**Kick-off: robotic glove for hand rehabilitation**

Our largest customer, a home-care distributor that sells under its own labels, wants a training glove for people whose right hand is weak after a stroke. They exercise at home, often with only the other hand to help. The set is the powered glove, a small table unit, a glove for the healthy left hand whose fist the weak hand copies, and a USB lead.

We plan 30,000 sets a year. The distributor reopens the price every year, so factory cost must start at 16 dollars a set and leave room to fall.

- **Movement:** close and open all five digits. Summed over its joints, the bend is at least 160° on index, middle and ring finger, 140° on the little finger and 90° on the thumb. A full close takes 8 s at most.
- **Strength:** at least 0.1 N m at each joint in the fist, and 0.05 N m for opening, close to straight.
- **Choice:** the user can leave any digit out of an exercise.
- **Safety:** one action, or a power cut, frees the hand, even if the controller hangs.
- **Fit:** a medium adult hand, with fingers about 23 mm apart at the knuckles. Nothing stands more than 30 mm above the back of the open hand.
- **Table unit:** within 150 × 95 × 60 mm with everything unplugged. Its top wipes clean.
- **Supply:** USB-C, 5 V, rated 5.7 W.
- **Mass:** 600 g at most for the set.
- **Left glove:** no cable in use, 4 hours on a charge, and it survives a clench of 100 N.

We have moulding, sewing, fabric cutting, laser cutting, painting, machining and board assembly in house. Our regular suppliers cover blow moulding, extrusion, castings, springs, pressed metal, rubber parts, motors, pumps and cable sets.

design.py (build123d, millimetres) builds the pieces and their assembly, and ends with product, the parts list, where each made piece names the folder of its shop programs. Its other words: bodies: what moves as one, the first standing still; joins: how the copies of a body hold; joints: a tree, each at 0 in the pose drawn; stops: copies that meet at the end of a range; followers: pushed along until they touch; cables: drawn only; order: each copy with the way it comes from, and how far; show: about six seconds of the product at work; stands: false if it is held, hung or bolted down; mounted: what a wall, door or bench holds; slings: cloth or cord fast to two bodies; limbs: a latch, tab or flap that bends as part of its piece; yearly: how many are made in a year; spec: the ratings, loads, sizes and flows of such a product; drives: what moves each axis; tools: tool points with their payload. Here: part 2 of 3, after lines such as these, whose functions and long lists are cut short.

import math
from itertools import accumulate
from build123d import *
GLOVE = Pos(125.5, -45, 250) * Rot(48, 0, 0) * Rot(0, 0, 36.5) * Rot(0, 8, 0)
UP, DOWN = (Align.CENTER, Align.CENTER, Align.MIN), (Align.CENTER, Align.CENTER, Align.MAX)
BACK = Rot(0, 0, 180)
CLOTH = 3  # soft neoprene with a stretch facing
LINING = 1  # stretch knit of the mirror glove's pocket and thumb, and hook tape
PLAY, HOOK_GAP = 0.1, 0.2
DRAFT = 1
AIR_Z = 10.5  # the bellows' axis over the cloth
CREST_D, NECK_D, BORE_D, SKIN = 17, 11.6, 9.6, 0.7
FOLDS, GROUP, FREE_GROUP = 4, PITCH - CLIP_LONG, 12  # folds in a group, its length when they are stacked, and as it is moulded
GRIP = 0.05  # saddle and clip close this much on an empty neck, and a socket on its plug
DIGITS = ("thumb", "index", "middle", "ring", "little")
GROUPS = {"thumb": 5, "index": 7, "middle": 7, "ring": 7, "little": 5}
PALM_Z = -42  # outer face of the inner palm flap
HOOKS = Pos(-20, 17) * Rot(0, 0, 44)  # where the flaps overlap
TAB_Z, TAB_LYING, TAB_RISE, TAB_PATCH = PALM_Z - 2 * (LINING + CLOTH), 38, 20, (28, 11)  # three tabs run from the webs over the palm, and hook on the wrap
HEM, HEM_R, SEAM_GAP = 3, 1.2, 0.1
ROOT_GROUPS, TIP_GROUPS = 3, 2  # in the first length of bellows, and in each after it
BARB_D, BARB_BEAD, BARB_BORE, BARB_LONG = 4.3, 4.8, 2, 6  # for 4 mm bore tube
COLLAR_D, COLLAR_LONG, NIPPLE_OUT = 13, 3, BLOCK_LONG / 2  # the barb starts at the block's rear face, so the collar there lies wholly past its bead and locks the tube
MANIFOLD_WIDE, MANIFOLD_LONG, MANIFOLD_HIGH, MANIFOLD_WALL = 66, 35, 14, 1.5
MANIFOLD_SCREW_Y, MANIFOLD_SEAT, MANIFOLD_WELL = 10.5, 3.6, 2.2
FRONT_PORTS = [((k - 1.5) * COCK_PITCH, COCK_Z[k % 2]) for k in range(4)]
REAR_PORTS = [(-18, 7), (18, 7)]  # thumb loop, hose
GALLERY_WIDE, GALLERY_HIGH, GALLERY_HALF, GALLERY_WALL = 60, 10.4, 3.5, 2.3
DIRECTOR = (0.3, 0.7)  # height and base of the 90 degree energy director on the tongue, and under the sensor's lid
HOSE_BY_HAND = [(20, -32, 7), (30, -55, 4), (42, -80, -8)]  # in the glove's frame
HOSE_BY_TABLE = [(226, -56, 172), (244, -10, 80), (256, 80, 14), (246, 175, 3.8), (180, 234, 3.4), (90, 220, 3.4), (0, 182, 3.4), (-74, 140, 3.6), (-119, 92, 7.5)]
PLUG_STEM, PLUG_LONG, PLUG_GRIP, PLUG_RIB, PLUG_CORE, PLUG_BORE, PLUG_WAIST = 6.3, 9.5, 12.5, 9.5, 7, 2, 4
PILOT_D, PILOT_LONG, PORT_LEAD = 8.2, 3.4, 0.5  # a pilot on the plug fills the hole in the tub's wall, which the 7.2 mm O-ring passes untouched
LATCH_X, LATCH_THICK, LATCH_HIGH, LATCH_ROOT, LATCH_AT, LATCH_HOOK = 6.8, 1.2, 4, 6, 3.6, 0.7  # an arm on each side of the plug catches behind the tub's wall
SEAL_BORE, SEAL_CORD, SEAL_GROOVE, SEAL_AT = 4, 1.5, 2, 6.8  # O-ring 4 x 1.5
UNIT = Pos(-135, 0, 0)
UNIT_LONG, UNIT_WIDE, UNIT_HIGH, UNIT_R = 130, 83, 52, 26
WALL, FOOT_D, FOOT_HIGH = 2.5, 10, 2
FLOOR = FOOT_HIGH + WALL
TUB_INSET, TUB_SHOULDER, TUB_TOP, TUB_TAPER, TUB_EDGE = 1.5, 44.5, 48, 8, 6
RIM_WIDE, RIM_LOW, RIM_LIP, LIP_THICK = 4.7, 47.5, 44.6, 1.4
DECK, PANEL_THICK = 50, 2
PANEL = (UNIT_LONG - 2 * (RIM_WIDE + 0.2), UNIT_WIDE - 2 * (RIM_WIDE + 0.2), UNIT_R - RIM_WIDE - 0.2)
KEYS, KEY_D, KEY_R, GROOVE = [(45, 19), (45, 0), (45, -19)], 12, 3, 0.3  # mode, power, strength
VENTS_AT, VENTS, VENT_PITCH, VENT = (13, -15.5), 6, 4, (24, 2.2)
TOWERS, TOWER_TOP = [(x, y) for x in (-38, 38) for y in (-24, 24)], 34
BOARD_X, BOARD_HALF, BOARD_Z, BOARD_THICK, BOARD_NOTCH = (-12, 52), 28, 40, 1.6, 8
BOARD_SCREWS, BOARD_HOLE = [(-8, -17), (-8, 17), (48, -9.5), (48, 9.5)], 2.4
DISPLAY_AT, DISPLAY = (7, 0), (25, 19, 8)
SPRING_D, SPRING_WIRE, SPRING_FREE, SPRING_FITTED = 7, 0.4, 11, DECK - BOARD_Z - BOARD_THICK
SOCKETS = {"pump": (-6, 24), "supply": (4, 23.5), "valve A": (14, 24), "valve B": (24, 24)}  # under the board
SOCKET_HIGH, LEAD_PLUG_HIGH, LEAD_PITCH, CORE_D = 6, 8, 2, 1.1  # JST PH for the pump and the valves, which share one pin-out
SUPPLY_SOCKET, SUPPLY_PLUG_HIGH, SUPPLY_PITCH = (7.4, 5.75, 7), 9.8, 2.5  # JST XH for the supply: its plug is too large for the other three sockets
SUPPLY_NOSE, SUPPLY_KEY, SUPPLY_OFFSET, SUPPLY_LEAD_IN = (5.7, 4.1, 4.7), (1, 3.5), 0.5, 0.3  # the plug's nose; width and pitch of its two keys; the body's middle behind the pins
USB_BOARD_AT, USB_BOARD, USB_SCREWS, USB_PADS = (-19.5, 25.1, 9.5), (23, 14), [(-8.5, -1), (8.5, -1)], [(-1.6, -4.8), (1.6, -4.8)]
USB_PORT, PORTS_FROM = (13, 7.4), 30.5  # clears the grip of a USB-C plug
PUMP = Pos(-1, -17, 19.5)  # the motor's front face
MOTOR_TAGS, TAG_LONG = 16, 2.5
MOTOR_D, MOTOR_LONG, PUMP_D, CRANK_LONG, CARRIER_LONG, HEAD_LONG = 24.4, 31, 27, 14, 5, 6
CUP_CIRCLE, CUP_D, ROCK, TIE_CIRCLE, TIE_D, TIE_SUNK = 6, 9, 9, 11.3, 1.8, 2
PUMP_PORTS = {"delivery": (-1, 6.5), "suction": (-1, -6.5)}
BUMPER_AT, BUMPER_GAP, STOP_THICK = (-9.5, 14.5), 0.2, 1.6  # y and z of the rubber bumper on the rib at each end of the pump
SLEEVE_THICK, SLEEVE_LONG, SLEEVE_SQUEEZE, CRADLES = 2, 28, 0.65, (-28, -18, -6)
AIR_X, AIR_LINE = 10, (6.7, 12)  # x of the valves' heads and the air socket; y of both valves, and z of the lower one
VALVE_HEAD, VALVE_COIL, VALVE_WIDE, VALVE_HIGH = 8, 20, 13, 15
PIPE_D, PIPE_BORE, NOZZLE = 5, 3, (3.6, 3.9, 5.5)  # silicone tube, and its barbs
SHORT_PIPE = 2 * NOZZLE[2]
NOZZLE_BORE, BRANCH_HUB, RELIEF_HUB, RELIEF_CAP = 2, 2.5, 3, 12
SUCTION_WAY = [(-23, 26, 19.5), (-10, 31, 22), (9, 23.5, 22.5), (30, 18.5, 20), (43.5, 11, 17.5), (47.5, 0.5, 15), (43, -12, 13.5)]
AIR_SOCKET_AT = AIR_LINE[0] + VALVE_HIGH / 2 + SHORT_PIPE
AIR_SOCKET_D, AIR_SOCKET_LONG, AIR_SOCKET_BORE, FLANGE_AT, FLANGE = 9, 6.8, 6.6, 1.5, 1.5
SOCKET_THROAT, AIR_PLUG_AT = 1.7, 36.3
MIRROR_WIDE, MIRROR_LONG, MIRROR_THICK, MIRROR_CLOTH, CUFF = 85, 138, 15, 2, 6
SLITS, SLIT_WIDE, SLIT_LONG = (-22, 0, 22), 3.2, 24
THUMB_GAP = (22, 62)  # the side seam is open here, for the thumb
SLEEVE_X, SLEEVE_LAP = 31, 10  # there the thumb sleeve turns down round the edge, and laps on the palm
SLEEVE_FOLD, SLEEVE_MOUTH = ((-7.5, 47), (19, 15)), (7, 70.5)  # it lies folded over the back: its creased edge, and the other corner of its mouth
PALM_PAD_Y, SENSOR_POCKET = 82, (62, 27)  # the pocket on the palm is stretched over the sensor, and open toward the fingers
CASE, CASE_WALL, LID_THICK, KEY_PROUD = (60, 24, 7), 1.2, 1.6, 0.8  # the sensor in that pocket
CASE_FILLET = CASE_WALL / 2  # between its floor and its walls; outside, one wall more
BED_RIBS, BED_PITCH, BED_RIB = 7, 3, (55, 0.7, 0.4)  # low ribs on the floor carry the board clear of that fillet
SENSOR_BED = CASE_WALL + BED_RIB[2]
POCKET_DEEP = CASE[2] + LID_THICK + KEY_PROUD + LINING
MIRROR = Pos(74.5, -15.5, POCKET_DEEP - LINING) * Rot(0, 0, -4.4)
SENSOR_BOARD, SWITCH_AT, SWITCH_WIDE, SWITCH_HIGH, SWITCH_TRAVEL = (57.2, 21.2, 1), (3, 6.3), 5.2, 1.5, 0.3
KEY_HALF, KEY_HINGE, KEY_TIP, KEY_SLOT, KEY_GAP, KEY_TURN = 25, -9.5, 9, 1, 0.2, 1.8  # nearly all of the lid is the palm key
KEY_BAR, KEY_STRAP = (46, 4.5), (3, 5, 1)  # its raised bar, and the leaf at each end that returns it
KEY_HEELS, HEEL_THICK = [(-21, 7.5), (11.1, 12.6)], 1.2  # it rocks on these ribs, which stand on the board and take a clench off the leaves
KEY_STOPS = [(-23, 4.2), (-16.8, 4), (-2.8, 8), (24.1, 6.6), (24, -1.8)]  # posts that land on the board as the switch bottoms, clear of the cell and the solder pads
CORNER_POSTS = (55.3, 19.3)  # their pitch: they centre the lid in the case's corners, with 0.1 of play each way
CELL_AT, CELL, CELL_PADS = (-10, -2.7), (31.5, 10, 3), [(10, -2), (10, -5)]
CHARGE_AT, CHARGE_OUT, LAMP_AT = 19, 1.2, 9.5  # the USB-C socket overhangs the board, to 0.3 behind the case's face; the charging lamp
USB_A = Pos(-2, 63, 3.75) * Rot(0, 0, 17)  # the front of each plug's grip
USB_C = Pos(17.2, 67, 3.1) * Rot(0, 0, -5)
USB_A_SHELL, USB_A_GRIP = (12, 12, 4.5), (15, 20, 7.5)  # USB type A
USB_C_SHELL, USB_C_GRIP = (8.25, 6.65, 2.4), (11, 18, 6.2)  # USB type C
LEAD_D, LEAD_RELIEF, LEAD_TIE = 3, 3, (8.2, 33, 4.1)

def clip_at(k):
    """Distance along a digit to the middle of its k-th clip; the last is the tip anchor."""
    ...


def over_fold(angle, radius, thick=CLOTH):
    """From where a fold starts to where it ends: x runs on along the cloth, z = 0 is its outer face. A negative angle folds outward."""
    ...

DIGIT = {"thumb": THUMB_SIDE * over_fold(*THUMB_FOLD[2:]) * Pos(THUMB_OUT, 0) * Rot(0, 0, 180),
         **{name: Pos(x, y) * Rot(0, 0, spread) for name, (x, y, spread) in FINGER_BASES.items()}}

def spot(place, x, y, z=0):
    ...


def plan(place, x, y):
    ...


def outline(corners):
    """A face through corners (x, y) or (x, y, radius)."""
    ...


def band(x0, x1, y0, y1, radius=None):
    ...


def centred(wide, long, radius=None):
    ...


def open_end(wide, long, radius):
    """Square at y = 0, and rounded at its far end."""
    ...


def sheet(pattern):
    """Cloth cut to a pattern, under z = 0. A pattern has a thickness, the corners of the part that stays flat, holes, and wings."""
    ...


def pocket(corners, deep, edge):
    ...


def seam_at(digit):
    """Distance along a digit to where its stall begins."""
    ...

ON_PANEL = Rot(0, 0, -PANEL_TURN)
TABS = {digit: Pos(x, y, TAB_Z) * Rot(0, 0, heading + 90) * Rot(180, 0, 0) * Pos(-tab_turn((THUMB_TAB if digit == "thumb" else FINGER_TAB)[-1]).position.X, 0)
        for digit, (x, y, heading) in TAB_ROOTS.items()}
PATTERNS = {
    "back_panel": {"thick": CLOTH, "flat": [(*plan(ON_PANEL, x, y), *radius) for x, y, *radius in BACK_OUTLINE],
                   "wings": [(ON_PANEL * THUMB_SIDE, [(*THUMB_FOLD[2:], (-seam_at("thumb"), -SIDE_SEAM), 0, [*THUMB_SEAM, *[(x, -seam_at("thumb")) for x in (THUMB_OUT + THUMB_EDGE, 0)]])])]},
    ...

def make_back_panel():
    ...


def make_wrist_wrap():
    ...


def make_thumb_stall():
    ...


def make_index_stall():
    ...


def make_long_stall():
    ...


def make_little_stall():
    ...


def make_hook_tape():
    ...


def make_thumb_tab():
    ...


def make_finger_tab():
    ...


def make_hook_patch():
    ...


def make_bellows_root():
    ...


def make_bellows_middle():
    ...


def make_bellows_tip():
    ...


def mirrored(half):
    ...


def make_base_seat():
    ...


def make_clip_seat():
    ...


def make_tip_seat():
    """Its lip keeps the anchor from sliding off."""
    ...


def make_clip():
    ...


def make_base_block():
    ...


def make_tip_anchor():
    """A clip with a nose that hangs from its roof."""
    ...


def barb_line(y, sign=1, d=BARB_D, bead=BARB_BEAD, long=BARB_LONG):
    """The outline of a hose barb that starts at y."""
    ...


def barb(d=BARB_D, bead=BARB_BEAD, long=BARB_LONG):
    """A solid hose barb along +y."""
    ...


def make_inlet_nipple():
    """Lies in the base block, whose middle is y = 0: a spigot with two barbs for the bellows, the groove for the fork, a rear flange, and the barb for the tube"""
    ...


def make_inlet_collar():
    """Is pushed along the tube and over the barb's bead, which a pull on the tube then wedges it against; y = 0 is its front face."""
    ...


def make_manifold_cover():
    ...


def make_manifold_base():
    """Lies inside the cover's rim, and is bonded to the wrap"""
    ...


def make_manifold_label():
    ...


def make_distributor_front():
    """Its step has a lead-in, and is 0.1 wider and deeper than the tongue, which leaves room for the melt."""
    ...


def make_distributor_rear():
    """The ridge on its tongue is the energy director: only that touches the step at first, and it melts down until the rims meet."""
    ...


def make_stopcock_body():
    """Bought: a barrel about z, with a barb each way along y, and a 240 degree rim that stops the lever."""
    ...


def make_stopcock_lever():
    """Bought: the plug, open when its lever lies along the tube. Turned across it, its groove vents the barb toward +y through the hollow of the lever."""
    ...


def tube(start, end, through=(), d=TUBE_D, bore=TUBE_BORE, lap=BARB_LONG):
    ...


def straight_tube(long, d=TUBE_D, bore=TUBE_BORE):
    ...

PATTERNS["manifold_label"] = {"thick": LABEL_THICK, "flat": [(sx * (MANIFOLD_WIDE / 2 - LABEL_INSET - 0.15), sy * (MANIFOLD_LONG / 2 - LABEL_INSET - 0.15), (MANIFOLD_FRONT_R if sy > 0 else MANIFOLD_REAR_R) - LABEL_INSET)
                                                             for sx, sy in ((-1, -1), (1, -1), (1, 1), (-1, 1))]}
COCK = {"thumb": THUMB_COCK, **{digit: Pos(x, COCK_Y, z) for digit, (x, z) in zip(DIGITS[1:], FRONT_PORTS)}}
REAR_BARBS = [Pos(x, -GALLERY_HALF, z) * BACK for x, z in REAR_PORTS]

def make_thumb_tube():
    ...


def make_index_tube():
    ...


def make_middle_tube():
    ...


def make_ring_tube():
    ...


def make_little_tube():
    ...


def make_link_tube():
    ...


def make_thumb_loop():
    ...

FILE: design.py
def make_hose_plug():
    """Its stem points to -y from the grip's face"""
    stem, groove, bore, inner = PLUG_STEM / 2, SEAL_BORE / 2 + 0.08, PLUG_BORE / 2, LATCH_X - LATCH_THICK
    front, rear = -SEAL_AT - SEAL_GROOVE / 2, -SEAL_AT + SEAL_GROOVE / 2
    ribs = [(r, k * 3.5 + y) for k in range(3) for r, y in ((PLUG_RIB / 2, 2), (PLUG_CORE / 2, 2.05), (PLUG_CORE / 2, 3.45), (PLUG_RIB / 2, 3.5))]
    with BuildPart() as piece:
        with BuildSketch():
            add(outline([(bore + 0.15, -PLUG_LONG), (stem - 0.5, -PLUG_LONG), (stem, 1 - PLUG_LONG), (stem, front), (groove, front), (groove, rear),
                         (stem, rear), (stem, -PILOT_LONG - 0.05), (PILOT_D / 2 - PORT_LEAD, -PILOT_LONG), (PILOT_D / 2, PORT_LEAD - PILOT_LONG), (PILOT_D / 2, 0), (PLUG_RIB / 2, 0.05), *ribs, (PLUG_RIB / 2, PLUG_GRIP - 0.05), *barb_line(PLUG_GRIP),
                         (bore + 0.15, PLUG_GRIP + BARB_LONG), (bore, PLUG_WAIST)]))
        revolve(axis=Axis.Y)
        with BuildSketch():  # room for the arms
            with GridLocations(PILOT_D + 2 * PLAY + PLUG_CORE, 0, 2, 1):
                Rectangle(PLUG_CORE, 2 * LATCH_ROOT)
        extrude(amount=PLUG_RIB, both=True, taper=-DRAFT / 2, mode=Mode.SUBTRACT)
        with BuildSketch():  # a 30 degree lead-in, and a 55 degree ramp that lets go at a pull of about 15 N
            add(outline([(stem, LATCH_ROOT), (inner, LATCH_ROOT), (inner, -LATCH_AT - 2.2), (LATCH_X - 0.1, -LATCH_AT - 2.2), (LATCH_X + LATCH_HOOK, -LATCH_AT - 0.8),
                         (LATCH_X + LATCH_HOOK, -LATCH_AT - 0.5), (LATCH_X, -LATCH_AT), (LATCH_X, LATCH_ROOT), (LATCH_X + LATCH_HOOK, LATCH_ROOT + 0.7),
                         (LATCH_X + LATCH_HOOK, LATCH_ROOT + 2.5), (stem, LATCH_ROOT + 2.5)]))
            mirror(about=Plane.YZ)
        extrude(amount=LATCH_HIGH / 2, both=True)
    return piece.part


def make_plug_seal():
    with BuildPart() as piece:
        Torus((SEAL_BORE + SEAL_CORD) / 2, SEAL_CORD / 2)
    return piece.part


AIR_PLUG = UNIT * Pos(AIR_X, AIR_PLUG_AT, AIR_LINE[1])


def make_hose():
    by_hand = [spot(GLOVE, *p) for p in [(REAR_PORTS[1][0], -MANIFOLD_LONG / 2, REAR_PORTS[1][1]), *HOSE_BY_HAND]]
    return tube(GLOVE * REAR_BARBS[1], AIR_PLUG * Pos(0, PLUG_GRIP), by_hand + HOSE_BY_TABLE)


# ================================================================ Case of the pump unit

def unit_face(inset, z):
    with BuildSketch(Plane.XY.offset(z)) as face:
        RectangleRounded(UNIT_LONG - 2 * inset, UNIT_WIDE - 2 * inset, UNIT_R - inset)
    return face.sketch


def tub_body(inset=0):
    """The tub's outer shape, or what lies inset inside it."""
    with BuildPart() as body:
        extrude(unit_face(TUB_INSET + inset, TUB_SHOULDER), FOOT_HIGH + inset - TUB_SHOULDER, taper=TUB_TAPER)
        fillet(body.faces().sort_by(Axis.Z)[0].edges(), TUB_EDGE - inset)
        loft([unit_face(TUB_INSET + inset, TUB_SHOULDER), unit_face(TUB_INSET + inset - 0.1, TUB_TOP)], ruled=True)
    return body.part


def rib(x, y, long, wide, z0, z1):
    """A drafted rib that stands at z0 and ends at z1."""
    with BuildPart() as piece:
        with BuildSketch(Plane.XY.offset(z0)):
            with Locations((x, y)):
                Rectangle(long, wide)
        extrude(amount=z1 - z0, taper=DRAFT / 2)
    return piece.part


def pump_bed(x, y, wide, z0, z1):
    """A rib with a round bed for the pump's foam sleeve"""
    with BuildPart() as piece:
        add(rib(x, y, 1.5, wide, z0, z1))
        with Locations((x, PUMP.position.Y, PUMP.position.Z)):
            Cylinder(MOTOR_D / 2 + SLEEVE_THICK - SLEEVE_SQUEEZE, 4, rotation=(0, 90, 0), mode=Mode.SUBTRACT)
    return piece.part


def tub_ports(out_to=UNIT_WIDE / 2):
    """The openings in the rear wall, for the air plug and the USB plug"""
    hole, skin = PILOT_D / 2 + PLAY, UNIT_WIDE / 2 - TUB_INSET - (TUB_SHOULDER - AIR_LINE[1]) * math.tan(math.radians(TUB_TAPER))
    with BuildPart() as ports:
        with BuildSketch(Plane.XZ.offset(-PORTS_FROM)):
            with Locations((AIR_X, AIR_LINE[1])):
                RectangleRounded(2 * (LATCH_X + PLAY), LATCH_HIGH + 0.6, 0.4)
            with Locations((USB_BOARD_AT[0], USB_BOARD_AT[2] + BOARD_THICK + 1.6)):
                RectangleRounded(*USB_PORT, 3)
        extrude(amount=PORTS_FROM - out_to, taper=-DRAFT)
        with BuildSketch(Plane.XY.offset(AIR_LINE[1])):  # takes the plug's pilot, and has a lead-in
            add(outline([(AIR_X + r, y) for r, y in ((0, PORTS_FROM), (hole, PORTS_FROM), (hole + 0.04, skin - PORT_LEAD), (hole + 3 * PORT_LEAD, skin + 2 * PORT_LEAD), (hole + 3 * PORT_LEAD + 0.2, out_to), (0, out_to))]))
        revolve(axis=Axis((AIR_X, 0, AIR_LINE[1]), (0, 1, 0)))
    return ports.part


def make_tub():
    frame, y = plan(VALVES[0], VALVE_HEAD + VALVE_COIL / 2, 0)
    usb = [(USB_BOARD_AT[0] + dx, USB_BOARD_AT[1] + dy) for dx, dy in USB_SCREWS]
    with BuildPart() as piece:
        add(tub_body())
        add(tub_body(WALL), mode=Mode.SUBTRACT)
        add(tub_ports(), mode=Mode.SUBTRACT)
        with BuildSketch(Plane.XY.offset(FOOT_HIGH)):  # the pump breathes and the buzzer sounds through these
            with Locations(VENTS_AT):
                with GridLocations(VENT_PITCH, 0, VENTS, 1):
                    SlotOverall(*VENT, rotation=90)
        extrude(amount=WALL, mode=Mode.SUBTRACT)
        with Locations(*[(*t, FOOT_HIGH) for t in TOWERS]):  # wells for the case screws
            with Locations((0, 0, 1)):
                Cone(4.8, 4.3, TOWER_TOP - FOOT_HIGH - 1, align=UP)
            Cone(3.3, 3, TOWER_TOP - WALL - FOOT_HIGH, align=UP, mode=Mode.SUBTRACT)
            Cylinder(1.65, TOWER_TOP, align=UP, mode=Mode.SUBTRACT)
        for x in CRADLES:
            add(pump_bed(x, PUMP.position.Y, 26, FLOOR, 13))
        for end, x in PUMP_STOPS.items():  # a buttressed rib at each end of the pump
            add(rib(x + end * STOP_THICK / 2, BUMPER_AT[0], STOP_THICK, FOOT_D, FLOOR, BUMPER_AT[1] + FOOT_D / 2))
            add(rib(x + end * 3.5, BUMPER_AT[0], 6, STOP_THICK, FLOOR, BUMPER_AT[1] + 2))
        add(rib(frame, y - VALVE_HIGH / 2 - 0.8, VALVE_COIL, 1.5, FLOOR, AIR_LINE[1] + VALVE_WIDE + 3))  # the valves lie on two sills, between a wall and a low rib
        add(rib(frame + VALVE_COIL / 4, y + VALVE_HIGH / 2 + 0.7, VALVE_COIL / 2, 1.2, FLOOR, FLOOR + 3))
        for end in (-1, 1):
            add(rib(frame + end * (VALVE_COIL / 2 - 0.75), y, 1.5, VALVE_HIGH + 1, FLOOR, AIR_LINE[1] - VALVE_WIDE / 2))
            for side in (-1, 1):  # a slot for the air socket's flange
                add(rib(AIR_X + end * 6, AIR_SOCKET_AT + FLANGE_AT + FLANGE / 2 + side * (FLANGE / 2 + 0.7), 2.8, 1.3, FLOOR, FLOOR + 8))
        with Locations(*[(*at, FLOOR) for at in usb]):  # bosses for the USB board
            Cone(3, 2.3, USB_BOARD_AT[2] - FLOOR, align=UP)
            with Locations((0, 0, -0.6)):
                Cone(0.85, 0.9, USB_BOARD_AT[2] - FLOOR + 0.6, align=UP, mode=Mode.SUBTRACT)
    return piece.part


def make_rim():
    under = DECK - WALL
    with BuildPart() as piece:
        extrude(unit_face(0, RIM_LOW), UNIT_HIGH - RIM_LOW, taper=DRAFT)
        fillet(piece.faces().sort_by(Axis.Z)[-1].edges(), 1.8)
        extrude(unit_face(RIM_WIDE, DECK), UNIT_HIGH - DECK, mode=Mode.SUBTRACT)
        extrude(unit_face(TUB_INSET - 0.3, RIM_LOW), TUB_TOP - RIM_LOW, taper=DRAFT / 2, mode=Mode.SUBTRACT)  # shallow groove, in which it rests on the tub's edge
        extrude(unit_face(TUB_INSET + WALL + 0.1, TUB_TOP), RIM_LIP - TUB_TOP, taper=DRAFT)
        extrude(unit_face(TUB_INSET + WALL + 0.1 + LIP_THICK, RIM_LIP), under - RIM_LIP, taper=DRAFT, mode=Mode.SUBTRACT)
        with Locations(*[(*t, TOWER_TOP) for t in TOWERS]):  # bosses and saddle ribs under the deck
            Cone(2.9, 3.05, under - TOWER_TOP, align=UP)
            Cone(1.2, 1.08, 12.5, align=UP, mode=Mode.SUBTRACT)
        with Locations(*[(*s, BOARD_Z + BOARD_THICK) for s in BOARD_SCREWS]):
            Cone(2.25, 2.35, under - BOARD_Z - BOARD_THICK, align=UP)
            Cone(0.9, 0.84, 6.4, align=UP, mode=Mode.SUBTRACT)
        for x in (x for x in CRADLES if x < BOARD_X[0]):
            add(pump_bed(x, PUMP.position.Y, 16, under, 29))
        with BuildSketch(Plane.XY.offset(under)):
            with Locations(*KEYS):
                Circle(SPRING_D / 2 + 0.6)
            with Locations(DISPLAY_AT):
                RectangleRounded(DISPLAY[0] + 1.5, DISPLAY[1] + 1.5, 1)
        extrude(amount=WALL, mode=Mode.SUBTRACT)
    return piece.part


def key_rings(grow=0):
    """The rings that guide a finger to the three touch keys."""
    with BuildSketch() as rings:
        with Locations(KEYS[0], KEYS[2]):
            Circle(KEY_D / 2 + grow)
        with Locations(KEYS[1]):
            RectangleRounded(KEY_D + 2 * grow, KEY_D + 2 * grow, KEY_R + grow)
    return rings.sketch


def make_face_panel():
    with BuildPart() as piece:
        with BuildSketch():
            RectangleRounded(*PANEL)
        extrude(amount=PANEL_THICK)
        with BuildSketch(Plane.XY.offset(PANEL_THICK)):
            add(key_rings(GROOVE / 2))
            add(key_rings(-GROOVE / 2), mode=Mode.SUBTRACT)
        extrude(amount=-GROOVE, mode=Mode.SUBTRACT)
    return piece.part


def make_foot():
    with BuildPart() as piece:
        with Locations((0, 0, -FOOT_HIGH)):
            Cone(4.2, FOOT_D / 2, FOOT_HIGH, align=UP)
    return piece.part


def tapping_screw(d, long, head_d, head_high):
    with BuildPart() as piece:
        with BuildSketch(Plane.XZ):
            add(outline([(0, -long), (0.1 * d, -long), (d / 2, 0.8 * d - long), (d / 2, 0), (head_d / 2, 0), (head_d / 2, 0.58 * head_high), (head_d / 3, head_high), (0, head_high)]))
        revolve(axis=Axis.Z)
        with Locations(Location((0, 0, head_high)), Location((0, 0, head_high), (0, 0, 90))):
            Box(head_d / 2, 0.2 * d, head_high, mode=Mode.SUBTRACT)
    return piece.part


def make_case_screw():
    return tapping_screw(2.9, 9.5, 5.5, 2.4)


def make_small_screw():
    return tapping_screw(2.2, 6.5, 4.2, 1.8)


# ================================================================ Air system of the pump unit

ALONG_X = Rot(0, 90, 0)
PUMP_FACE = CRANK_LONG + CARRIER_LONG + HEAD_LONG
PUMP_STOPS = {end: PUMP.position.X + end * (long + BUMPER_GAP + FOOT_HIGH) for end, long in ((-1, MOTOR_LONG), (1, PUMP_FACE))}
ROCKER = Pos(0, 0, 11) * Rot(0, ROCK, 0)


def make_pump_motor():
    """The pump's parts are bought as one unit; its axis is z."""
    with BuildPart() as piece:
        with Locations((0, 0, -MOTOR_LONG)):
            Cylinder(MOTOR_D / 2, MOTOR_LONG, align=UP)
        fillet(piece.edges().filter_by(GeomType.CIRCLE), 0.8)
        with Locations((0, 0, -MOTOR_LONG)):
            Cylinder(3.2, 2.4)
            with GridLocations(MOTOR_TAGS, 0, 2, 1):
                Box(0.5, 2, 2 * TAG_LONG)
        Cylinder(1, 5, align=UP)
    return piece.part


def pump_screw_holes(z, long):
    with BuildPart() as holes:
        with Locations((0, 0, z)):
            with PolarLocations(TIE_CIRCLE, 3):
                Cylinder(TIE_D / 2, long, align=UP)
    return holes.part


def make_pump_crank_housing():
    with BuildPart() as piece:
        Cylinder(PUMP_D / 2, CRANK_LONG, align=UP)
        with Locations((0, 0, 1.5)):
            Cylinder(PUMP_D / 2 - 1.3, CRANK_LONG, align=UP, mode=Mode.SUBTRACT)
        with PolarLocations(TIE_CIRCLE, 3):
            Cylinder(TIE_D, CRANK_LONG, align=UP)
        Cylinder(3, 3, mode=Mode.SUBTRACT)
        add(pump_screw_holes(CRANK_LONG - 6, 6), mode=Mode.SUBTRACT)
    return piece.part


def make_pump_rocker():
    with BuildPart() as piece:
        with Locations(ROCKER):
            Cylinder(8.5, 1.4)
            Cylinder(2, 3.5, align=DOWN)
            Cylinder(0.6, 5.5, align=DOWN)
    return piece.part


def make_pump_eccentric():
    with BuildPart() as piece:
        with Locations((0, 0, 2)):
            Cylinder(3.5, 5, align=UP)
        Cylinder(1, 5, align=UP, mode=Mode.SUBTRACT)
        add(make_pump_rocker(), mode=Mode.SUBTRACT)
    return piece.part


def make_pump_diaphragm():
    top = CRANK_LONG + CARRIER_LONG
    with BuildPart() as piece:
        with Locations((0, 0, top - 0.8)):
            Cylinder(PUMP_D / 2, 1, align=UP)  # squeezed to 0.8 under the head
        with PolarLocations(CUP_CIRCLE, 3, 60):
            with Locations((0, 0, CRANK_LONG)):
                Cylinder(CUP_D / 2, CARRIER_LONG, align=UP)
            with Locations((0, 0, CRANK_LONG + 1)):
                Cylinder(CUP_D / 2 - 0.7, CARRIER_LONG, align=UP, mode=Mode.SUBTRACT)
            with Locations((0, 0, 10)):
                Cylinder(1.3, CRANK_LONG - 10, align=UP)
        with Locations(ROCKER * Pos(0, 0, 0.7)):
            Cylinder(9, 5, align=DOWN, mode=Mode.SUBTRACT)
        add(pump_screw_holes(0, PUMP_FACE), mode=Mode.SUBTRACT)
    return piece.part


def make_pump_cup_carrier():
    with BuildPart() as piece:
        with BuildSketch(Plane.XY.offset(CRANK_LONG)):
            Circle(PUMP_D / 2)
            with PolarLocations(CUP_CIRCLE, 3, 60):
                Circle(CUP_D / 2, mode=Mode.SUBTRACT)
        extrude(amount=CARRIER_LONG - 0.8)
        add(pump_screw_holes(0, PUMP_FACE), mode=Mode.SUBTRACT)
    return piece.part


def nozzle(deep=0):
    """A barb for 3 mm bore tube along +y, and its bore, which runs deep behind its root."""
    with BuildPart() as bore:
        with Locations(Location((0, -deep), (-90, 0, 0))):
            Cylinder(NOZZLE_BORE / 2, NOZZLE[2] + deep, align=UP)
    return barb(*NOZZLE), bore.part


def with_nozzles(body, places, deep):
    outside, bore = nozzle(deep)
    with BuildPart() as piece:
        add(body)
        add([place * outside for place in places])
        for place in places:
            add(place * bore, mode=Mode.SUBTRACT)
    return piece.part


PUMP_NOZZLES = {name: Pos(-z, y, PUMP_FACE) * Rot(90, 0, 0) for name, (y, z) in PUMP_PORTS.items()}


def make_pump_head():
    with BuildPart() as piece:
        with Locations((0, 0, PUMP_FACE - HEAD_LONG)):
            Cylinder(PUMP_D / 2, HEAD_LONG, align=UP)
        with Locations((0, 0, PUMP_FACE - TIE_SUNK)):
            with PolarLocations(TIE_CIRCLE, 3):
                Cylinder(TIE_D, TIE_SUNK, align=UP, mode=Mode.SUBTRACT)
        add(pump_screw_holes(0, PUMP_FACE), mode=Mode.SUBTRACT)
    return with_nozzles(piece.part, PUMP_NOZZLES.values(), 3)


def make_pump_tie_screw():
    with BuildPart() as piece:
        Cylinder(1.6, 1.3, align=UP)
        Cylinder(TIE_D / 2, 14, align=DOWN)
    return piece.part


def make_pump_sleeve():
    with BuildPart() as piece:
        Cylinder(MOTOR_D / 2 + SLEEVE_THICK, SLEEVE_LONG, align=UP)
        Cylinder(MOTOR_D / 2, SLEEVE_LONG, align=UP, mode=Mode.SUBTRACT)
    return piece.part


VALVE_NOZZLES = {"shut": Rot(0, 0, 90), "common": Pos(VALVE_HEAD / 2, 0, VALVE_HIGH / 2) * Rot(90, 0, 0), "open": Pos(VALVE_HEAD + VALVE_COIL, 0) * Rot(0, 0, -90)}


def make_solenoid_head():
    """The valve's parts are bought as one unit: the common port on top, the one that is shut without current toward -x, and the open one through the core toward +x."""
    with BuildPart() as piece:
        Box(VALVE_HEAD, VALVE_WIDE, VALVE_HIGH, align=(Align.MIN, Align.CENTER, Align.CENTER))
        chamfer(piece.edges().filter_by(Axis.X), 2)
    return with_nozzles(piece.part, [VALVE_NOZZLES["shut"], VALVE_NOZZLES["common"]], 2)


def make_solenoid_frame():
    with BuildPart() as piece:
        with Locations((VALVE_HEAD + VALVE_COIL / 2, 0, 0)):
            Box(VALVE_COIL, VALVE_WIDE, VALVE_HIGH)
            with Locations((0, 0, 1)):
                Box(VALVE_COIL - 2, VALVE_WIDE, VALVE_HIGH, mode=Mode.SUBTRACT)
    return with_nozzles(piece.part, [VALVE_NOZZLES["open"]], 0)


def make_solenoid_coil():
    with BuildPart() as piece:
        with Locations((VALVE_HEAD + VALVE_COIL / 2, 0, 0)):
            Cylinder(6.2, VALVE_COIL - 2, rotation=(0, 90, 0))
            with Locations((0, 0, 6)):
                Box(5, 4, 2)
    return piece.part


BRANCH_INLETS = {"delivery": Pos(0, -BRANCH_HUB, VALVE_WIDE) * BACK, "suction": Pos(-BRANCH_HUB, 0, VALVE_WIDE / 2) * Rot(0, 0, 90)}


def branch(inlet):
    """Bought: a hollow hub along z, with a barb toward +y for each valve, and a third for the pump."""
    with BuildPart() as piece:
        with Locations((0, 0, VALVE_WIDE / 2)):
            Box(2 * BRANCH_HUB, 2 * BRANCH_HUB, VALVE_WIDE + 2 * BRANCH_HUB)
            Cylinder(NOZZLE_BORE / 2 + 0.2, VALVE_WIDE + NOZZLE_BORE + 0.4, mode=Mode.SUBTRACT)
    return with_nozzles(piece.part, [Pos(0, BRANCH_HUB), Pos(0, BRANCH_HUB, VALVE_WIDE), inlet], BRANCH_HUB)


def make_delivery_branch():
    return branch(BRANCH_INLETS["delivery"])


def make_suction_branch():
    return branch(BRANCH_INLETS["suction"])


RELIEF_NOZZLES = [Rot(0, 0, turn) * Pos(0, RELIEF_HUB) for turn in (90, 180)]


def make_relief_valve():
    """Bought: an elbow from -y to -x, and behind it a sprung seat that vents through the cap."""
    with BuildPart() as piece:
        Box(2 * RELIEF_HUB, 2 * RELIEF_HUB, 2 * RELIEF_HUB)
        with Locations(Pos(RELIEF_CAP, 0) * ALONG_X):
            Cylinder(4, RELIEF_CAP - RELIEF_HUB, align=DOWN)
            Cylinder(1, 3, align=DOWN, mode=Mode.SUBTRACT)
    return with_nozzles(piece.part, RELIEF_NOZZLES, RELIEF_HUB + 1.2)


def make_air_socket():
    """Its barb's root is at y = 0, its mouth toward +y; the flange drops into a slot of the tub."""
    bore, d = AIR_SOCKET_BORE / 2, AIR_SOCKET_D / 2
    half = AIR_LINE[1] - FLOOR
    with BuildPart() as piece:
        with BuildSketch():
            add(outline(band(-half, half, FLANGE_AT, FLANGE_AT + FLANGE)))
        extrude(amount=half, both=True, taper=DRAFT / 2)
        with BuildSketch():
            add(outline([(0, -NOZZLE[2]), *barb_line(0, -1, *NOZZLE)[::-1], (d, 0.1), (d, AIR_SOCKET_LONG), (0, AIR_SOCKET_LONG)]))
        revolve(axis=Axis.Y)
        with BuildSketch():
            add(outline([(0, -NOZZLE[2]), (SOCKET_THROAT / 2, -NOZZLE[2]), (SOCKET_THROAT / 2 + 0.06, 1.3), (bore - 0.05, 1.3), (bore, AIR_SOCKET_LONG - 1),
                         (bore + 0.5, AIR_SOCKET_LONG), (0, AIR_SOCKET_LONG)]))
        revolve(axis=Axis.Y, mode=Mode.SUBTRACT)
    return piece.part


# Valve B lies on valve A. The common port of A leads to the glove, and that of B to the room. Both shut ports lie on the delivery, and both open ones on the suction.
# So without current the glove is open to the room through the two open ports, whether it is under pressure or under suction.
VALVES = [Pos(AIR_X + VALVE_HEAD / 2, AIR_LINE[0], AIR_LINE[1] + k * VALVE_WIDE) * BACK * Rot(90, 0, 0) for k in range(2)]
BRANCHES = {line: Pos(spot(VALVES[0] * VALVE_NOZZLES[port], 0, SHORT_PIPE + BRANCH_HUB)) * Rot(0, 0, turn) for line, port, turn in (("delivery", "shut", 90), ("suction", "open", -90))}
RELIEF = Pos(spot(BRANCHES["delivery"] * BRANCH_INLETS["delivery"], 0, SHORT_PIPE + RELIEF_HUB))
SHORT_PIPES = [*[valve * VALVE_NOZZLES[port] for port in ("shut", "open") for valve in VALVES], VALVES[0] * VALVE_NOZZLES["common"], BRANCHES["delivery"] * BRANCH_INLETS["delivery"]]


def pipe(start, end, through=()):
    return tube(start, end, through, PIPE_D, PIPE_BORE, NOZZLE[2])


def make_short_pipe():
    return straight_tube(SHORT_PIPE, PIPE_D, PIPE_BORE)


def make_suction_pipe():
    return pipe(BRANCHES["suction"] * BRANCH_INLETS["suction"], PUMP * ALONG_X * PUMP_NOZZLES["suction"], SUCTION_WAY)


def make_delivery_pipe():
    return pipe(PUMP * ALONG_X * PUMP_NOZZLES["delivery"], RELIEF * RELIEF_NOZZLES[1])


# ================================================================ Boards of the pump unit

def control_board_corners():
    x0, x1 = BOARD_X
    x, y = TOWERS[-1]
    half = BOARD_NOTCH / 2
    edge = [(x0, BOARD_HALF, 2), (x - half, BOARD_HALF, 1), (x - half, y - half, half - 0.2), (x + half, y - half, half - 0.2), (x + half, BOARD_HALF, 1), (x1, BOARD_HALF, 4)]
    return edge + [(x, -y, r) for x, y, r in edge[::-1]]


def board(corners, thick, holes=()):
    with BuildPart() as piece:
        with BuildSketch():
            add(outline(corners))
            for at in holes:
                with Locations(at):
                    Circle(BOARD_HOLE / 2, mode=Mode.SUBTRACT)
        extrude(amount=thick)
    return piece.part


BOARDS = {"control_board": (control_board_corners(), BOARD_THICK, BOARD_SCREWS), "usb_board": (centred(*USB_BOARD, 1), BOARD_THICK, USB_SCREWS),
          "sensor_board": (centred(*SENSOR_BOARD[:2], 1.8), SENSOR_BOARD[2], ())}


def make_control_board():
    return board(*BOARDS["control_board"])


def make_usb_board():
    return board(*BOARDS["usb_board"])


def make_display():
    """Bought: two seven-segment digits."""
    with BuildPart() as piece:
        Box(*DISPLAY, align=UP)
        with BuildSketch(Plane.XY.offset(DISPLAY[2])):
            with GridLocations(DISPLAY[0] / 2, 0, 2, 1):
                with GridLocations(0, 6.4, 1, 3):
                    SlotOverall(5, 1.2)
                with GridLocations(6.6, 6.4, 2, 2):
                    SlotOverall(5, 1.2, rotation=90)
        extrude(amount=-0.2, mode=Mode.SUBTRACT)
    return piece.part


def make_touch_spring():
    """Presses its end coil on its pad; the tail that is soldered through the board is left off"""
    with BuildPart() as piece:
        Cylinder(SPRING_D / 2, SPRING_FITTED, align=UP)
        Cylinder(SPRING_D / 2 - SPRING_WIRE, SPRING_FITTED, align=UP, mode=Mode.SUBTRACT)
    return piece.part


def plug_nose(grip=0):
    with BuildPart() as nose:
        with Locations((0, 0, 1.5)):
            Box(4.9 + grip, 3.3, SOCKET_HIGH - 1.5, align=UP)
            with Locations((0, 1.95, 1.5)):
                Box(1.6, 0.6, SOCKET_HIGH - 3, align=UP)  # key
    return nose.part


def make_lead_socket():
    """Bought: JST PH header, two poles."""
    with BuildPart() as piece:
        Box(5.9, 4.5, SOCKET_HIGH, align=UP)
        add(plug_nose(), mode=Mode.SUBTRACT)
    return piece.part


def make_lead_plug():
    """Bought: JST PH housing with its crimped contacts."""
    with BuildPart() as piece:
        add(plug_nose(GRIP))
        with Locations((0, 0, SOCKET_HIGH)):
            Box(5.8, 4.5, LEAD_PLUG_HIGH - SOCKET_HIGH, align=UP)
    return piece.part


def supply_nose(grip=0):
    (wide, thick, long), (key, pitch) = SUPPLY_NOSE, SUPPLY_KEY
    with BuildPart() as nose:
        with BuildSketch(Plane.XY.offset(SUPPLY_SOCKET[2])):
            with Locations((0, -SUPPLY_OFFSET)):
                Rectangle(wide + grip, thick)
                with GridLocations(pitch, 0, 2, 1):
                    Rectangle(key, SUPPLY_SOCKET[1] / 2, align=(Align.CENTER, Align.MIN))
        extrude(amount=-long)
    return nose.part


def make_supply_socket():
    """Bought: JST XH header, two poles, with a slot for each key of the plug."""
    with BuildPart() as piece:
        with Locations((0, -SUPPLY_OFFSET, SUPPLY_SOCKET[2])):
            Box(*SUPPLY_SOCKET, align=DOWN)
            Box(*SUPPLY_NOSE, align=DOWN, mode=Mode.SUBTRACT)
        chamfer(piece.faces().sort_by(Axis.Z)[-1].inner_wires()[0].edges(), SUPPLY_LEAD_IN)
        add(supply_nose(), mode=Mode.SUBTRACT)
    return piece.part


def make_supply_plug():
    """Bought: JST XH housing with its crimped contacts."""
    wide, thick, high = SUPPLY_SOCKET
    with BuildPart() as piece:
        add(supply_nose(GRIP))
        with Locations((0, -SUPPLY_OFFSET, high)):
            Box(wide - PLAY, thick - PLAY / 2, SUPPLY_PLUG_HIGH - high, align=UP)
    return piece.part


# ================================================================ Mirror glove

def slit_edge(y, sign=1, shift=0):
    """The finger end of a panel, from +x to -x, with a slit between each two fingers."""
    half = SLIT_WIDE / 2
    return [(shift + sign * (x + dx), *rest) for x in SLITS[::-1]
            for dx, *rest in ((half, y, 3), (half, y - SLIT_LONG, half - 0.1), (-half, y - SLIT_LONG, half - 0.1), (-half, y, 3))]


MIRROR_HALF, MIRROR_ROLL, SEAM_AT = (MIRROR_WIDE - MIRROR_THICK) / 2, MIRROR_THICK / 2 - MIRROR_CLOTH, 4
MIRROR_TOP, SLEEVE_HIGH = LINING + MIRROR_THICK, 4 * LINING
SLEEVE_ROOT = (THUMB_GAP[0] + SEAM_GAP, THUMB_GAP[1] - SEAM_GAP)
SLEEVE_FACE = [SLEEVE_MOUTH, *SLEEVE_FOLD, (SLEEVE_X - 1, SLEEVE_ROOT[0] - 1), *[(SLEEVE_X, y) for y in SLEEVE_ROOT], (SLEEVE_X - 1, SLEEVE_ROOT[1] + 1)]


def flattened_tube(thick, radius, long, seams, back=(), palm=()):
    """The pattern of a band that runs round the mirror glove; it is sewn shut under the thumb's edge, over the lengths in seams."""
    across = 2 * MIRROR_HALF - SEAM_AT
    return {"thick": thick, "flat": [(-MIRROR_HALF, 0), (MIRROR_HALF, 0), (MIRROR_HALF, long), *back, (-MIRROR_HALF, long)],
            "wings": [(Pos(-MIRROR_HALF, 0) * BACK, [(180, radius, (-long, 0), 0, [(0, 0), (0, -long), *[(x, -y, r) for x, y, r in palm], (across, -long), (across, 0)])]),
                      *[(Pos(MIRROR_HALF, 0), [(180, radius, ends, 0, band(0, SEAM_AT - SEAM_GAP, *ends))]) for ends in seams]]}


def along_edge(a, b):
    """The place of a fold along an edge of an outline that runs anticlockwise, and the fold's ends."""
    return Pos(*a) * Rot(0, 0, math.degrees(math.atan2(b[1] - a[1], b[0] - a[0])) - 90), (0, math.dist(a, b))


def thumb_sleeve():
    """One blank, creased into a flat tube. Its hems are sewn to its under half; at its root, that half is sewn to the back, and the upper half to the palm."""
    (crease, ends), edges = along_edge(*SLEEVE_FOLD), [along_edge(*SLEEVE_FACE[2:4]), along_edge(SLEEVE_FACE[-1], SLEEVE_MOUTH)]
    (low, (_, low_long)), (high, (_, high_long)), under = *edges, (crease * over_fold(180, LINING, LINING)).inverse()
    half = [plan(low, 2 * LINING, 2), plan(low, 2 * LINING, low_long), *[(MIRROR_HALF, y) for y in SLEEVE_ROOT], plan(high, 2 * LINING, 0), plan(high, 2 * LINING, high_long)]
    return {"thick": LINING, "flat": SLEEVE_FACE,
            "wings": [(crease, [(180, LINING, ends, 0, [(0, 0), (0, ends[1]), *[plan(under, *corner) for corner in half]])]),
                      *[(place, [(90, LINING, (2, long), 0, band(0, LINING, 2, long))]) for place, (_, long) in edges],
                      (Pos(SLEEVE_X, 0), [(180, (MIRROR_THICK + SLEEVE_HIGH - LINING) / 2, SLEEVE_ROOT, 0, band(0, SLEEVE_LAP, *SLEEVE_ROOT))])]}


GUSSET_HALF = MIRROR_ROLL

PATTERNS |= {
    "mirror_body": flattened_tube(MIRROR_CLOTH, MIRROR_ROLL, MIRROR_LONG, [(0, THUMB_GAP[0]), (THUMB_GAP[1], MIRROR_LONG)], slit_edge(MIRROR_LONG), slit_edge(MIRROR_LONG, -1, MIRROR_HALF)),
    "mirror_cuff": flattened_tube(LINING, MIRROR_THICK / 2, CUFF, [(0, CUFF)]),
    "finger_gusset": {"thick": LINING, "flat": band(4 + SLIT_WIDE / 2 - SLIT_LONG, 0, -GUSSET_HALF, GUSSET_HALF),
                      "wings": [(Pos(0, 0), [(180, SLIT_WIDE / 2, (-GUSSET_HALF, GUSSET_HALF), 0, band(0, SLIT_LONG - 4 - SLIT_WIDE / 2, -GUSSET_HALF, GUSSET_HALF))])]},
    "mirror_strap": {"thick": LINING, "flat": [(-34, 0), (18, 0, 10), (18, 25, 10), (-34, 25)]},  # hook tape that closes the wrist, on the palm side
    "thumb_sleeve": thumb_sleeve(),
}
PALM_POCKET = (open_end(*SENSOR_POCKET, 4), POCKET_DEEP, 2)


def make_mirror_body():
    return sheet(PATTERNS["mirror_body"])


def make_mirror_cuff():
    return sheet(PATTERNS["mirror_cuff"])


def make_finger_gusset():
    return sheet(PATTERNS["finger_gusset"])


def make_mirror_strap():
    return sheet(PATTERNS["mirror_strap"])


def make_thumb_sleeve():
    return sheet(PATTERNS["thumb_sleeve"])


def make_sensor_pocket():
    return pocket(*PALM_POCKET)


def case_body(inset=0, draft=DRAFT):
    with BuildPart() as body:
        extrude(Pos(0, 0, inset) * outline(centred(CASE[0] - 2 * inset, CASE[1] - 2 * inset, 3 - inset)), CASE[2] - inset, taper=-draft)
        fillet(body.faces().sort_by(Axis.Z)[0].edges(), CASE_FILLET + CASE_WALL - inset)
    return body.part


def charge_notch():
    """The charging socket's mouth and the lamp's slot, at the pocket's open side"""
    with BuildPart() as notch:
        with BuildSketch(Plane.XZ.offset(CASE[1] / 2)):
            with Locations((CHARGE_AT, 0)):
                add(outline(mirrored([(4.9, SENSOR_BED + 0.3), (5.3, CASE[2])])))
            with Locations((LAMP_AT, 0)):
                add(outline(mirrored([(0.8, SENSOR_BED + SENSOR_BOARD[2]), (1.1, CASE[2])])))
        extrude(amount=CASE_WALL + 0.1, both=True)
    return notch.part


def make_sensor_case():
    """Holds the board and the cell, in the pocket on the palm"""
    with BuildPart() as piece:
        add(case_body())
        add(case_body(CASE_WALL), mode=Mode.SUBTRACT)
        add(charge_notch(), mode=Mode.SUBTRACT)
        with BuildSketch(Plane.XY.offset(CASE_WALL)):
            with GridLocations(0, BED_PITCH, 1, BED_RIBS):
                Rectangle(*BED_RIB[:2])
        extrude(amount=BED_RIB[2], taper=DRAFT)
    return piece.part


def lid_director():
    """The energy director under the lid's edge: it meets the middle of the case's rim, and melts down until the lid lies on it"""
    def face(inset, z):
        return Pos(0, 0, z) * outline(centred(CASE[0] - 2 * inset, CASE[1] - 2 * inset, 3 - inset))
    (high, base), middle = DIRECTOR, CASE_WALL / 2 - CASE[2] * math.tan(math.radians(DRAFT))
    with BuildPart() as ridge:
        for side, mode in ((-1, Mode.ADD), (1, Mode.SUBTRACT)):
            loft([face(middle + side * base / 2, 0), face(middle + side * 0.04, -high)], ruled=True, mode=mode)
    return ridge.part


def make_sensor_lid():
    """The closing fingers press its key, whose pip works the switch; its corner posts hold the board down"""
    down, (wide, long, thick) = CASE[2] - SENSOR_BED - SENSOR_BOARD[2], KEY_STRAP
    frame = KEY_HINGE - KEY_SLOT
    with BuildPart() as piece:
        with BuildSketch():
            RectangleRounded(CASE[0] + 0.2, CASE[1] + 0.2, 3.1)
            add(outline(band(-KEY_HALF - KEY_SLOT, KEY_HALF + KEY_SLOT, frame, KEY_TIP + KEY_SLOT, 1)), mode=Mode.SUBTRACT)
            add(outline(mirrored([(KEY_HALF - wide - KEY_SLOT, KEY_HINGE), (KEY_HALF - wide - KEY_SLOT, frame + long), (KEY_HALF, frame + long), (KEY_HALF, KEY_TIP, 1)])))
        extrude(amount=LID_THICK)
        with Locations((0, frame + long / 2)):
            with GridLocations(2 * KEY_HALF - wide, 0, 2, 1):
                Box(wide, long, thick, align=UP)
        with BuildSketch(Plane.XY.offset(LID_THICK)):
            with Locations((0, SWITCH_AT[1])):
                RectangleRounded(*KEY_BAR, 1)
        extrude(amount=KEY_PROUD)
        add([rib((x0 + x1) / 2, KEY_HINGE + HEEL_THICK / 2, x1 - x0, HEEL_THICK, 0, -down) for x0, x1 in KEY_HEELS])
        posts = [(*SWITCH_AT, SWITCH_HIGH + KEY_GAP), *[(x, y, (y - KEY_HINGE) * math.radians(KEY_TURN) + PLAY / 2) for x, y in KEY_STOPS]]
        for x, y, clear in posts:
            with Locations((x, y, clear - down)):
                Cone(0.8, 0.9, down - clear, align=UP)
        with Locations((0, 0, -down)):
            with GridLocations(*CORNER_POSTS, 2, 2):
                Cone(0.8, 0.9, down, align=UP)
        add(lid_director())
    return piece.part


def make_sensor_board():
    return board(*BOARDS["sensor_board"])


def make_switch_body():
    """Bought: low tactile switch."""
    with BuildPart() as piece:
        Box(SWITCH_WIDE, SWITCH_WIDE, SWITCH_HIGH - 0.6, align=UP)
        with Locations((0, 0, 0.3)):
            Cylinder(1.05, SWITCH_HIGH, align=UP, mode=Mode.SUBTRACT)
    return piece.part


def make_switch_button():
    with BuildPart() as piece:
        with Locations((0, 0, 0.3 + SWITCH_TRAVEL)):
            Cylinder(1, SWITCH_HIGH - 0.3 - SWITCH_TRAVEL, align=UP)
    return piece.part


def make_cell():
    """Bought: pouch cell, with its protection board under tape at the +x end."""
    with BuildPart() as piece:
        Box(*CELL, align=UP)
        fillet(piece.edges().filter_by(Axis.X), 1.2)
    return piece.part


# ================================================================ USB lead, bought

def plug_grip(wide, long, high):
    with BuildPart() as piece:
        with BuildSketch(Plane.XZ):
            RectangleRounded(wide, high, high / 3)
        extrude(amount=long)
        with Locations(Location((0, -long), (90, 0, 0))):
            Cone(LEAD_D / 2 + 1, LEAD_D / 2 + 0.5, LEAD_RELIEF, align=UP)
    return piece.part


def make_usb_a_grip():
    return plug_grip(*USB_A_GRIP)


def make_usb_c_grip():
    return plug_grip(*USB_C_GRIP)


def plug_shell(wide, long, high, radius):
    with BuildPart() as piece:
        with BuildSketch(Plane.XZ):
            RectangleRounded(wide, high, radius)
        extrude(amount=-long)
        with BuildSketch(Plane.XZ.offset(-long)):
            RectangleRounded(wide - 0.6, high - 0.6, radius - 0.25)
        extrude(amount=0.75 * long, mode=Mode.SUBTRACT)
    return piece.part


def make_usb_a_shell():
    with BuildPart() as piece:
        add(plug_shell(*USB_A_SHELL, 0.5))
        with Locations((-2.8, 6), (2.8, 6)):  # latch windows
            Box(2.3, 2.3, USB_A_SHELL[2], mode=Mode.SUBTRACT)
    return piece.part


def make_usb_c_shell():
    return plug_shell(*USB_C_SHELL, 1.1)


def make_lead_tie():
    inside = LEAD_D + 4
    with BuildPart() as piece:
        with BuildSketch(Plane.XZ):
            RectangleRounded(inside + 1.2, inside + 1.2, 2.1)
            RectangleRounded(inside, inside, 1.5, mode=Mode.SUBTRACT)
        extrude(amount=0.8, both=True)
    return piece.part


# ================================================================ Assembly

LONG = [d for d in DIGITS if GROUPS[d] == 7]
SHORT = [d for d in DIGITS if d not in LONG]
CLIPS = [(d, k) for d in DIGITS for k in range(1, GROUPS[d])]
FLIP = Rot(180, 0, 0)
PANEL_PLACE = GLOVE * ON_PANEL.inverse()
ON_BOARD = UNIT * Pos(0, 0, BOARD_Z + BOARD_THICK)
UNDER_BOARD = {name: UNIT * Pos(x, y, BOARD_Z) * FLIP for name, (x, y) in SOCKETS.items()}
DRIVE_SOCKETS = [place for name, place in UNDER_BOARD.items() if name != "supply"]
IN_PUMP = UNIT * PUMP * ALONG_X
SENSOR = MIRROR * Pos(0, PALM_PAD_Y, LINING) * FLIP
ON_PALM = SENSOR * Pos(0, CASE[1] / 2 + LINING - SENSOR_POCKET[1]) * Rot(0, 180, 0)
ON_SENSOR_BOARD = SENSOR * Pos(0, 0, SENSOR_BED + SENSOR_BOARD[2])


def on(digit, s=0, z=0):
    return GLOVE * DIGIT[digit] * Pos(0, s, z)


if __name__ == "__main__":
    clip, clip_seat, small_screw, root_bellows, tip_bellows = make_clip(), make_clip_seat(), make_small_screw(), make_bellows_root(), make_bellows_tip()
    cock_body, cock_lever = make_stopcock_body(), make_stopcock_lever()
    assembly = Compound(children=[
        GLOVE * make_wrist_wrap(),  # Wrist wrap-1
        GLOVE * HOOKS * Pos(0, 0, PALM_Z) * make_hook_tape(),  # Hook tape-1
        GLOVE * TABS["thumb"] * make_thumb_tab(),  # Thumb tab-1
        *[GLOVE * TABS[d] * make_finger_tab() for d in LONG[:2]],  # Finger tab
        *[GLOVE * place * Pos(-TAB_LYING / 2, 0, -CLOTH) * make_hook_patch() for place in TABS.values()],  # Hook patch
        PANEL_PLACE * make_back_panel(),  # Back panel-1
        on("thumb", seam_at("thumb")) * make_thumb_stall(),  # Thumb stall-1
        on("index", seam_at("index")) * make_index_stall(),  # Index stall-1
        *[on(d, seam_at(d)) * make_long_stall() for d in LONG[1:]],  # Long stall
        on("little", seam_at("little")) * make_little_stall(),  # Little stall-1
        *[on(d) * make_base_seat() for d in DIGITS],  # Base seat
        *[on(d, clip_at(k)) * clip_seat for d, k in CLIPS],  # Clip seat
        *[on(d, clip_at(GROUPS[d])) * make_tip_seat() for d in DIGITS],  # Tip seat
        *[on(d, clip_at(0), AIR_Z) * root_bellows for d in LONG],  # Long bellows root
        *[on(d, clip_at(ROOT_GROUPS), AIR_Z) * make_bellows_middle() for d in LONG],  # Long bellows middle
        *[on(d, clip_at(GROUPS[d] - TIP_GROUPS), AIR_Z) * tip_bellows for d in LONG],  # Long bellows tip
        *[on(d, clip_at(0), AIR_Z) * root_bellows for d in SHORT],  # Short bellows root
        *[on(d, clip_at(GROUPS[d] - TIP_GROUPS), AIR_Z) * tip_bellows for d in SHORT],  # Short bellows tip
        *[on(d, 0, AIR_Z) * make_inlet_nipple() for d in DIGITS],  # Inlet nipple
        *[on(d, -NIPPLE_OUT, AIR_Z) * make_inlet_collar() for d in DIGITS],  # Inlet collar
        *[on(d) * make_base_block() for d in DIGITS],  # Base block
        *[on(d, clip_at(k)) * clip for d, k in CLIPS],  # Clip
        *[on(d, clip_at(GROUPS[d])) * make_tip_anchor() for d in DIGITS],  # Tip anchor
        GLOVE * make_manifold_base(),  # Manifold base-1
        GLOVE * make_distributor_front(),  # Distributor front-1
        GLOVE * BACK * make_distributor_rear(),  # Distributor rear-1
        GLOVE * make_manifold_cover(),  # Manifold cover-1
        GLOVE * Pos(0, 0, MANIFOLD_HIGH) * make_manifold_label(),  # Manifold label-1
        *[GLOVE * Pos(0, y, MANIFOLD_WELL) * FLIP * small_screw for y in (-MANIFOLD_SCREW_Y, MANIFOLD_SCREW_Y)],  # Manifold screw
        *[GLOVE * Pos(x, GALLERY_HALF, z) * make_link_tube() for x, z in FRONT_PORTS],  # Link tube
        *[GLOVE * COCK[d] * cock_body for d in DIGITS[1:]],  # Stopcock body
        *[GLOVE * COCK[d] * cock_lever for d in DIGITS[1:]],  # Stopcock lever
        GLOVE * COCK["thumb"] * cock_body,  # Thumb stopcock body-1
        GLOVE * COCK["thumb"] * cock_lever,  # Thumb stopcock lever-1
        GLOVE * make_thumb_tube(),  # Thumb tube-1
        GLOVE * make_index_tube(),  # Index tube-1
        GLOVE * make_middle_tube(),  # Middle tube-1
        GLOVE * make_ring_tube(),  # Ring tube-1
        GLOVE * make_little_tube(),  # Little tube-1
        GLOVE * make_thumb_loop(),  # Thumb loop tube-1
        make_hose(),  # Hose-1
        AIR_PLUG * make_hose_plug(),  # Hose plug-1
        AIR_PLUG * Pos(0, -SEAL_AT) * Rot(90, 0, 0) * make_plug_seal(),  # Plug O-ring-1
        UNIT * make_tub(),  # Tub-1
        UNIT * make_rim(),  # Rim-1
        UNIT * Pos(0, 0, DECK) * make_face_panel(),  # Face panel-1
        *[UNIT * Pos(x, y, TOWER_TOP - WALL) * FLIP * make_case_screw() for x, y in TOWERS],  # Case screw
        *[UNIT * Pos(x, y, FOOT_HIGH) * make_foot() for x, y in TOWERS],  # Foot
        *[UNIT * Pos(x, BUMPER_AT[0], FLOOR) * Rot(0, end * DRAFT / 2, 0) * Pos(0, 0, BUMPER_AT[1] - FLOOR) * Rot(0, end * 90, 0) * make_foot() for end, x in PUMP_STOPS.items()],  # Pump bumper
        IN_PUMP * make_pump_motor(),  # Pump motor-1
        IN_PUMP * make_pump_crank_housing(),  # Pump crank housing-1
        IN_PUMP * make_pump_eccentric(),  # Pump eccentric-1
        IN_PUMP * make_pump_rocker(),  # Pump rocker-1
        IN_PUMP * make_pump_cup_carrier(),  # Pump cup carrier-1
        IN_PUMP * make_pump_diaphragm(),  # Pump diaphragm-1
        IN_PUMP * make_pump_head(),  # Pump head-1
        *[IN_PUMP * Rot(0, 0, turn) * Pos(TIE_CIRCLE, 0, PUMP_FACE - TIE_SUNK) * make_pump_tie_screw() for turn in (0, 120, 240)],  # Pump tie screw
        IN_PUMP * Pos(0, 0, 1.5 - MOTOR_LONG) * make_pump_sleeve(),  # Pump sleeve-1
        *[UNIT * place * make_solenoid_head() for place in VALVES],  # Solenoid valve head
        *[UNIT * place * make_solenoid_frame() for place in VALVES],  # Solenoid valve frame
        *[UNIT * place * make_solenoid_coil() for place in VALVES],  # Solenoid valve coil
        UNIT * BRANCHES["delivery"] * make_delivery_branch(),  # Delivery branch-1
        UNIT * BRANCHES["suction"] * make_suction_branch(),  # Suction branch-1
        *[UNIT * place * make_short_pipe() for place in SHORT_PIPES],  # Short tube
        UNIT * RELIEF * make_relief_valve(),  # Relief valve-1
        UNIT * make_suction_pipe(),  # Suction tube-1
        UNIT * make_delivery_pipe(),  # Delivery tube-1
        UNIT * Pos(AIR_X, AIR_SOCKET_AT, AIR_LINE[1]) * make_air_socket(),  # Air socket-1
        UNIT * Pos(0, 0, BOARD_Z) * make_control_board(),  # Control board-1
        ON_BOARD * Pos(*DISPLAY_AT) * make_display(),  # Display-1
        *[ON_BOARD * Pos(*key) * make_touch_spring() for key in KEYS],  # Touch spring
        *[place * make_lead_socket() for place in DRIVE_SOCKETS],  # Lead socket
        *[place * make_lead_plug() for place in DRIVE_SOCKETS],  # Lead plug
        UNDER_BOARD["supply"] * make_supply_socket(),  # Supply socket-1
        UNDER_BOARD["supply"] * make_supply_plug(),  # Supply plug-1
        *[UNIT * Pos(x, y, BOARD_Z) * FLIP * small_screw for x, y in BOARD_SCREWS],  # Board screw
        UNIT * Pos(*USB_BOARD_AT) * make_usb_board(),  # USB board-1
        *[UNIT * Pos(*USB_BOARD_AT) * Pos(x, y, BOARD_THICK) * small_screw for x, y in USB_SCREWS],  # Board screw
        MIRROR * Pos(0, 0, MIRROR_TOP) * make_mirror_body(),  # Mirror glove body-1
        MIRROR * Pos(0, 0, MIRROR_TOP + LINING) * make_mirror_cuff(),  # Mirror glove cuff-1
        *[MIRROR * Pos(x - SLIT_WIDE / 2 - LINING, MIRROR_LONG - SLIT_LONG + SLIT_WIDE / 2, MIRROR_TOP - MIRROR_THICK / 2) * Rot(0, 0, -90) * Rot(90, 0, 0) * make_finger_gusset() for x in SLITS],  # Mirror glove gusset
        MIRROR * Pos(0, CUFF + 2, LINING) * make_mirror_strap(),  # Mirror glove strap-1
        MIRROR * Pos(0, 0, MIRROR_TOP + SLEEVE_HIGH) * make_thumb_sleeve(),  # Mirror glove thumb-1
        ON_PALM * make_sensor_pocket(),  # Sensor pocket-1
        SENSOR * make_sensor_case(),  # Sensor case-1
        SENSOR * Pos(0, 0, SENSOR_BED) * make_sensor_board(),  # Sensor board-1
        ON_SENSOR_BOARD * Pos(*SWITCH_AT) * make_switch_body(),  # Palm switch body-1
        ON_SENSOR_BOARD * Pos(*SWITCH_AT) * make_switch_button(),  # Palm switch button-1
        ON_SENSOR_BOARD * Pos(*CELL_AT) * make_cell(),  # Cell-1
        SENSOR * Pos(0, 0, CASE[2]) * make_sensor_lid(),  # Sensor lid-1
        USB_A * make_usb_a_grip(),  # USB-A grip-1
        USB_C * make_usb_c_grip(),  # USB-C grip-1
        USB_A * make_usb_a_shell(),  # USB-A shell-1
        USB_C * make_usb_c_shell(),  # USB-C shell-1
        Pos(*LEAD_TIE) * make_lead_tie(),  # Lead tie-1
    ])


# ================================================================ Product

BLUE, PAD_BLUE, BLACK_CLOTH, BLACK = "#1446c8 fabric", "#1a6ce0 plastic", "#17171b fabric", "#1b1b1d plastic"
DARK_BLUE, GREY_THREAD = "#10287a fabric", "#3a3a3e fabric"
WORKING_BAR, RELIEF_BAR, STALL_BAR = 1.0, 1.1, 1.3  # the relief valve opens, and passes the pump's whole flow; should it stick, the pump stalls
THRUST = WORKING_BAR / 10 * math.pi / 4 * ((CREST_D + BORE_D) / 2) ** 2  # 14 N
FOLD_SPRING = 0.5 * (GROUP + 12.3 - FREE_GROUP)  # N, the most that the folds take of it, at 0.5 N/mm: in the fist, each group of the little finger is 12.3 mm longer than stacked
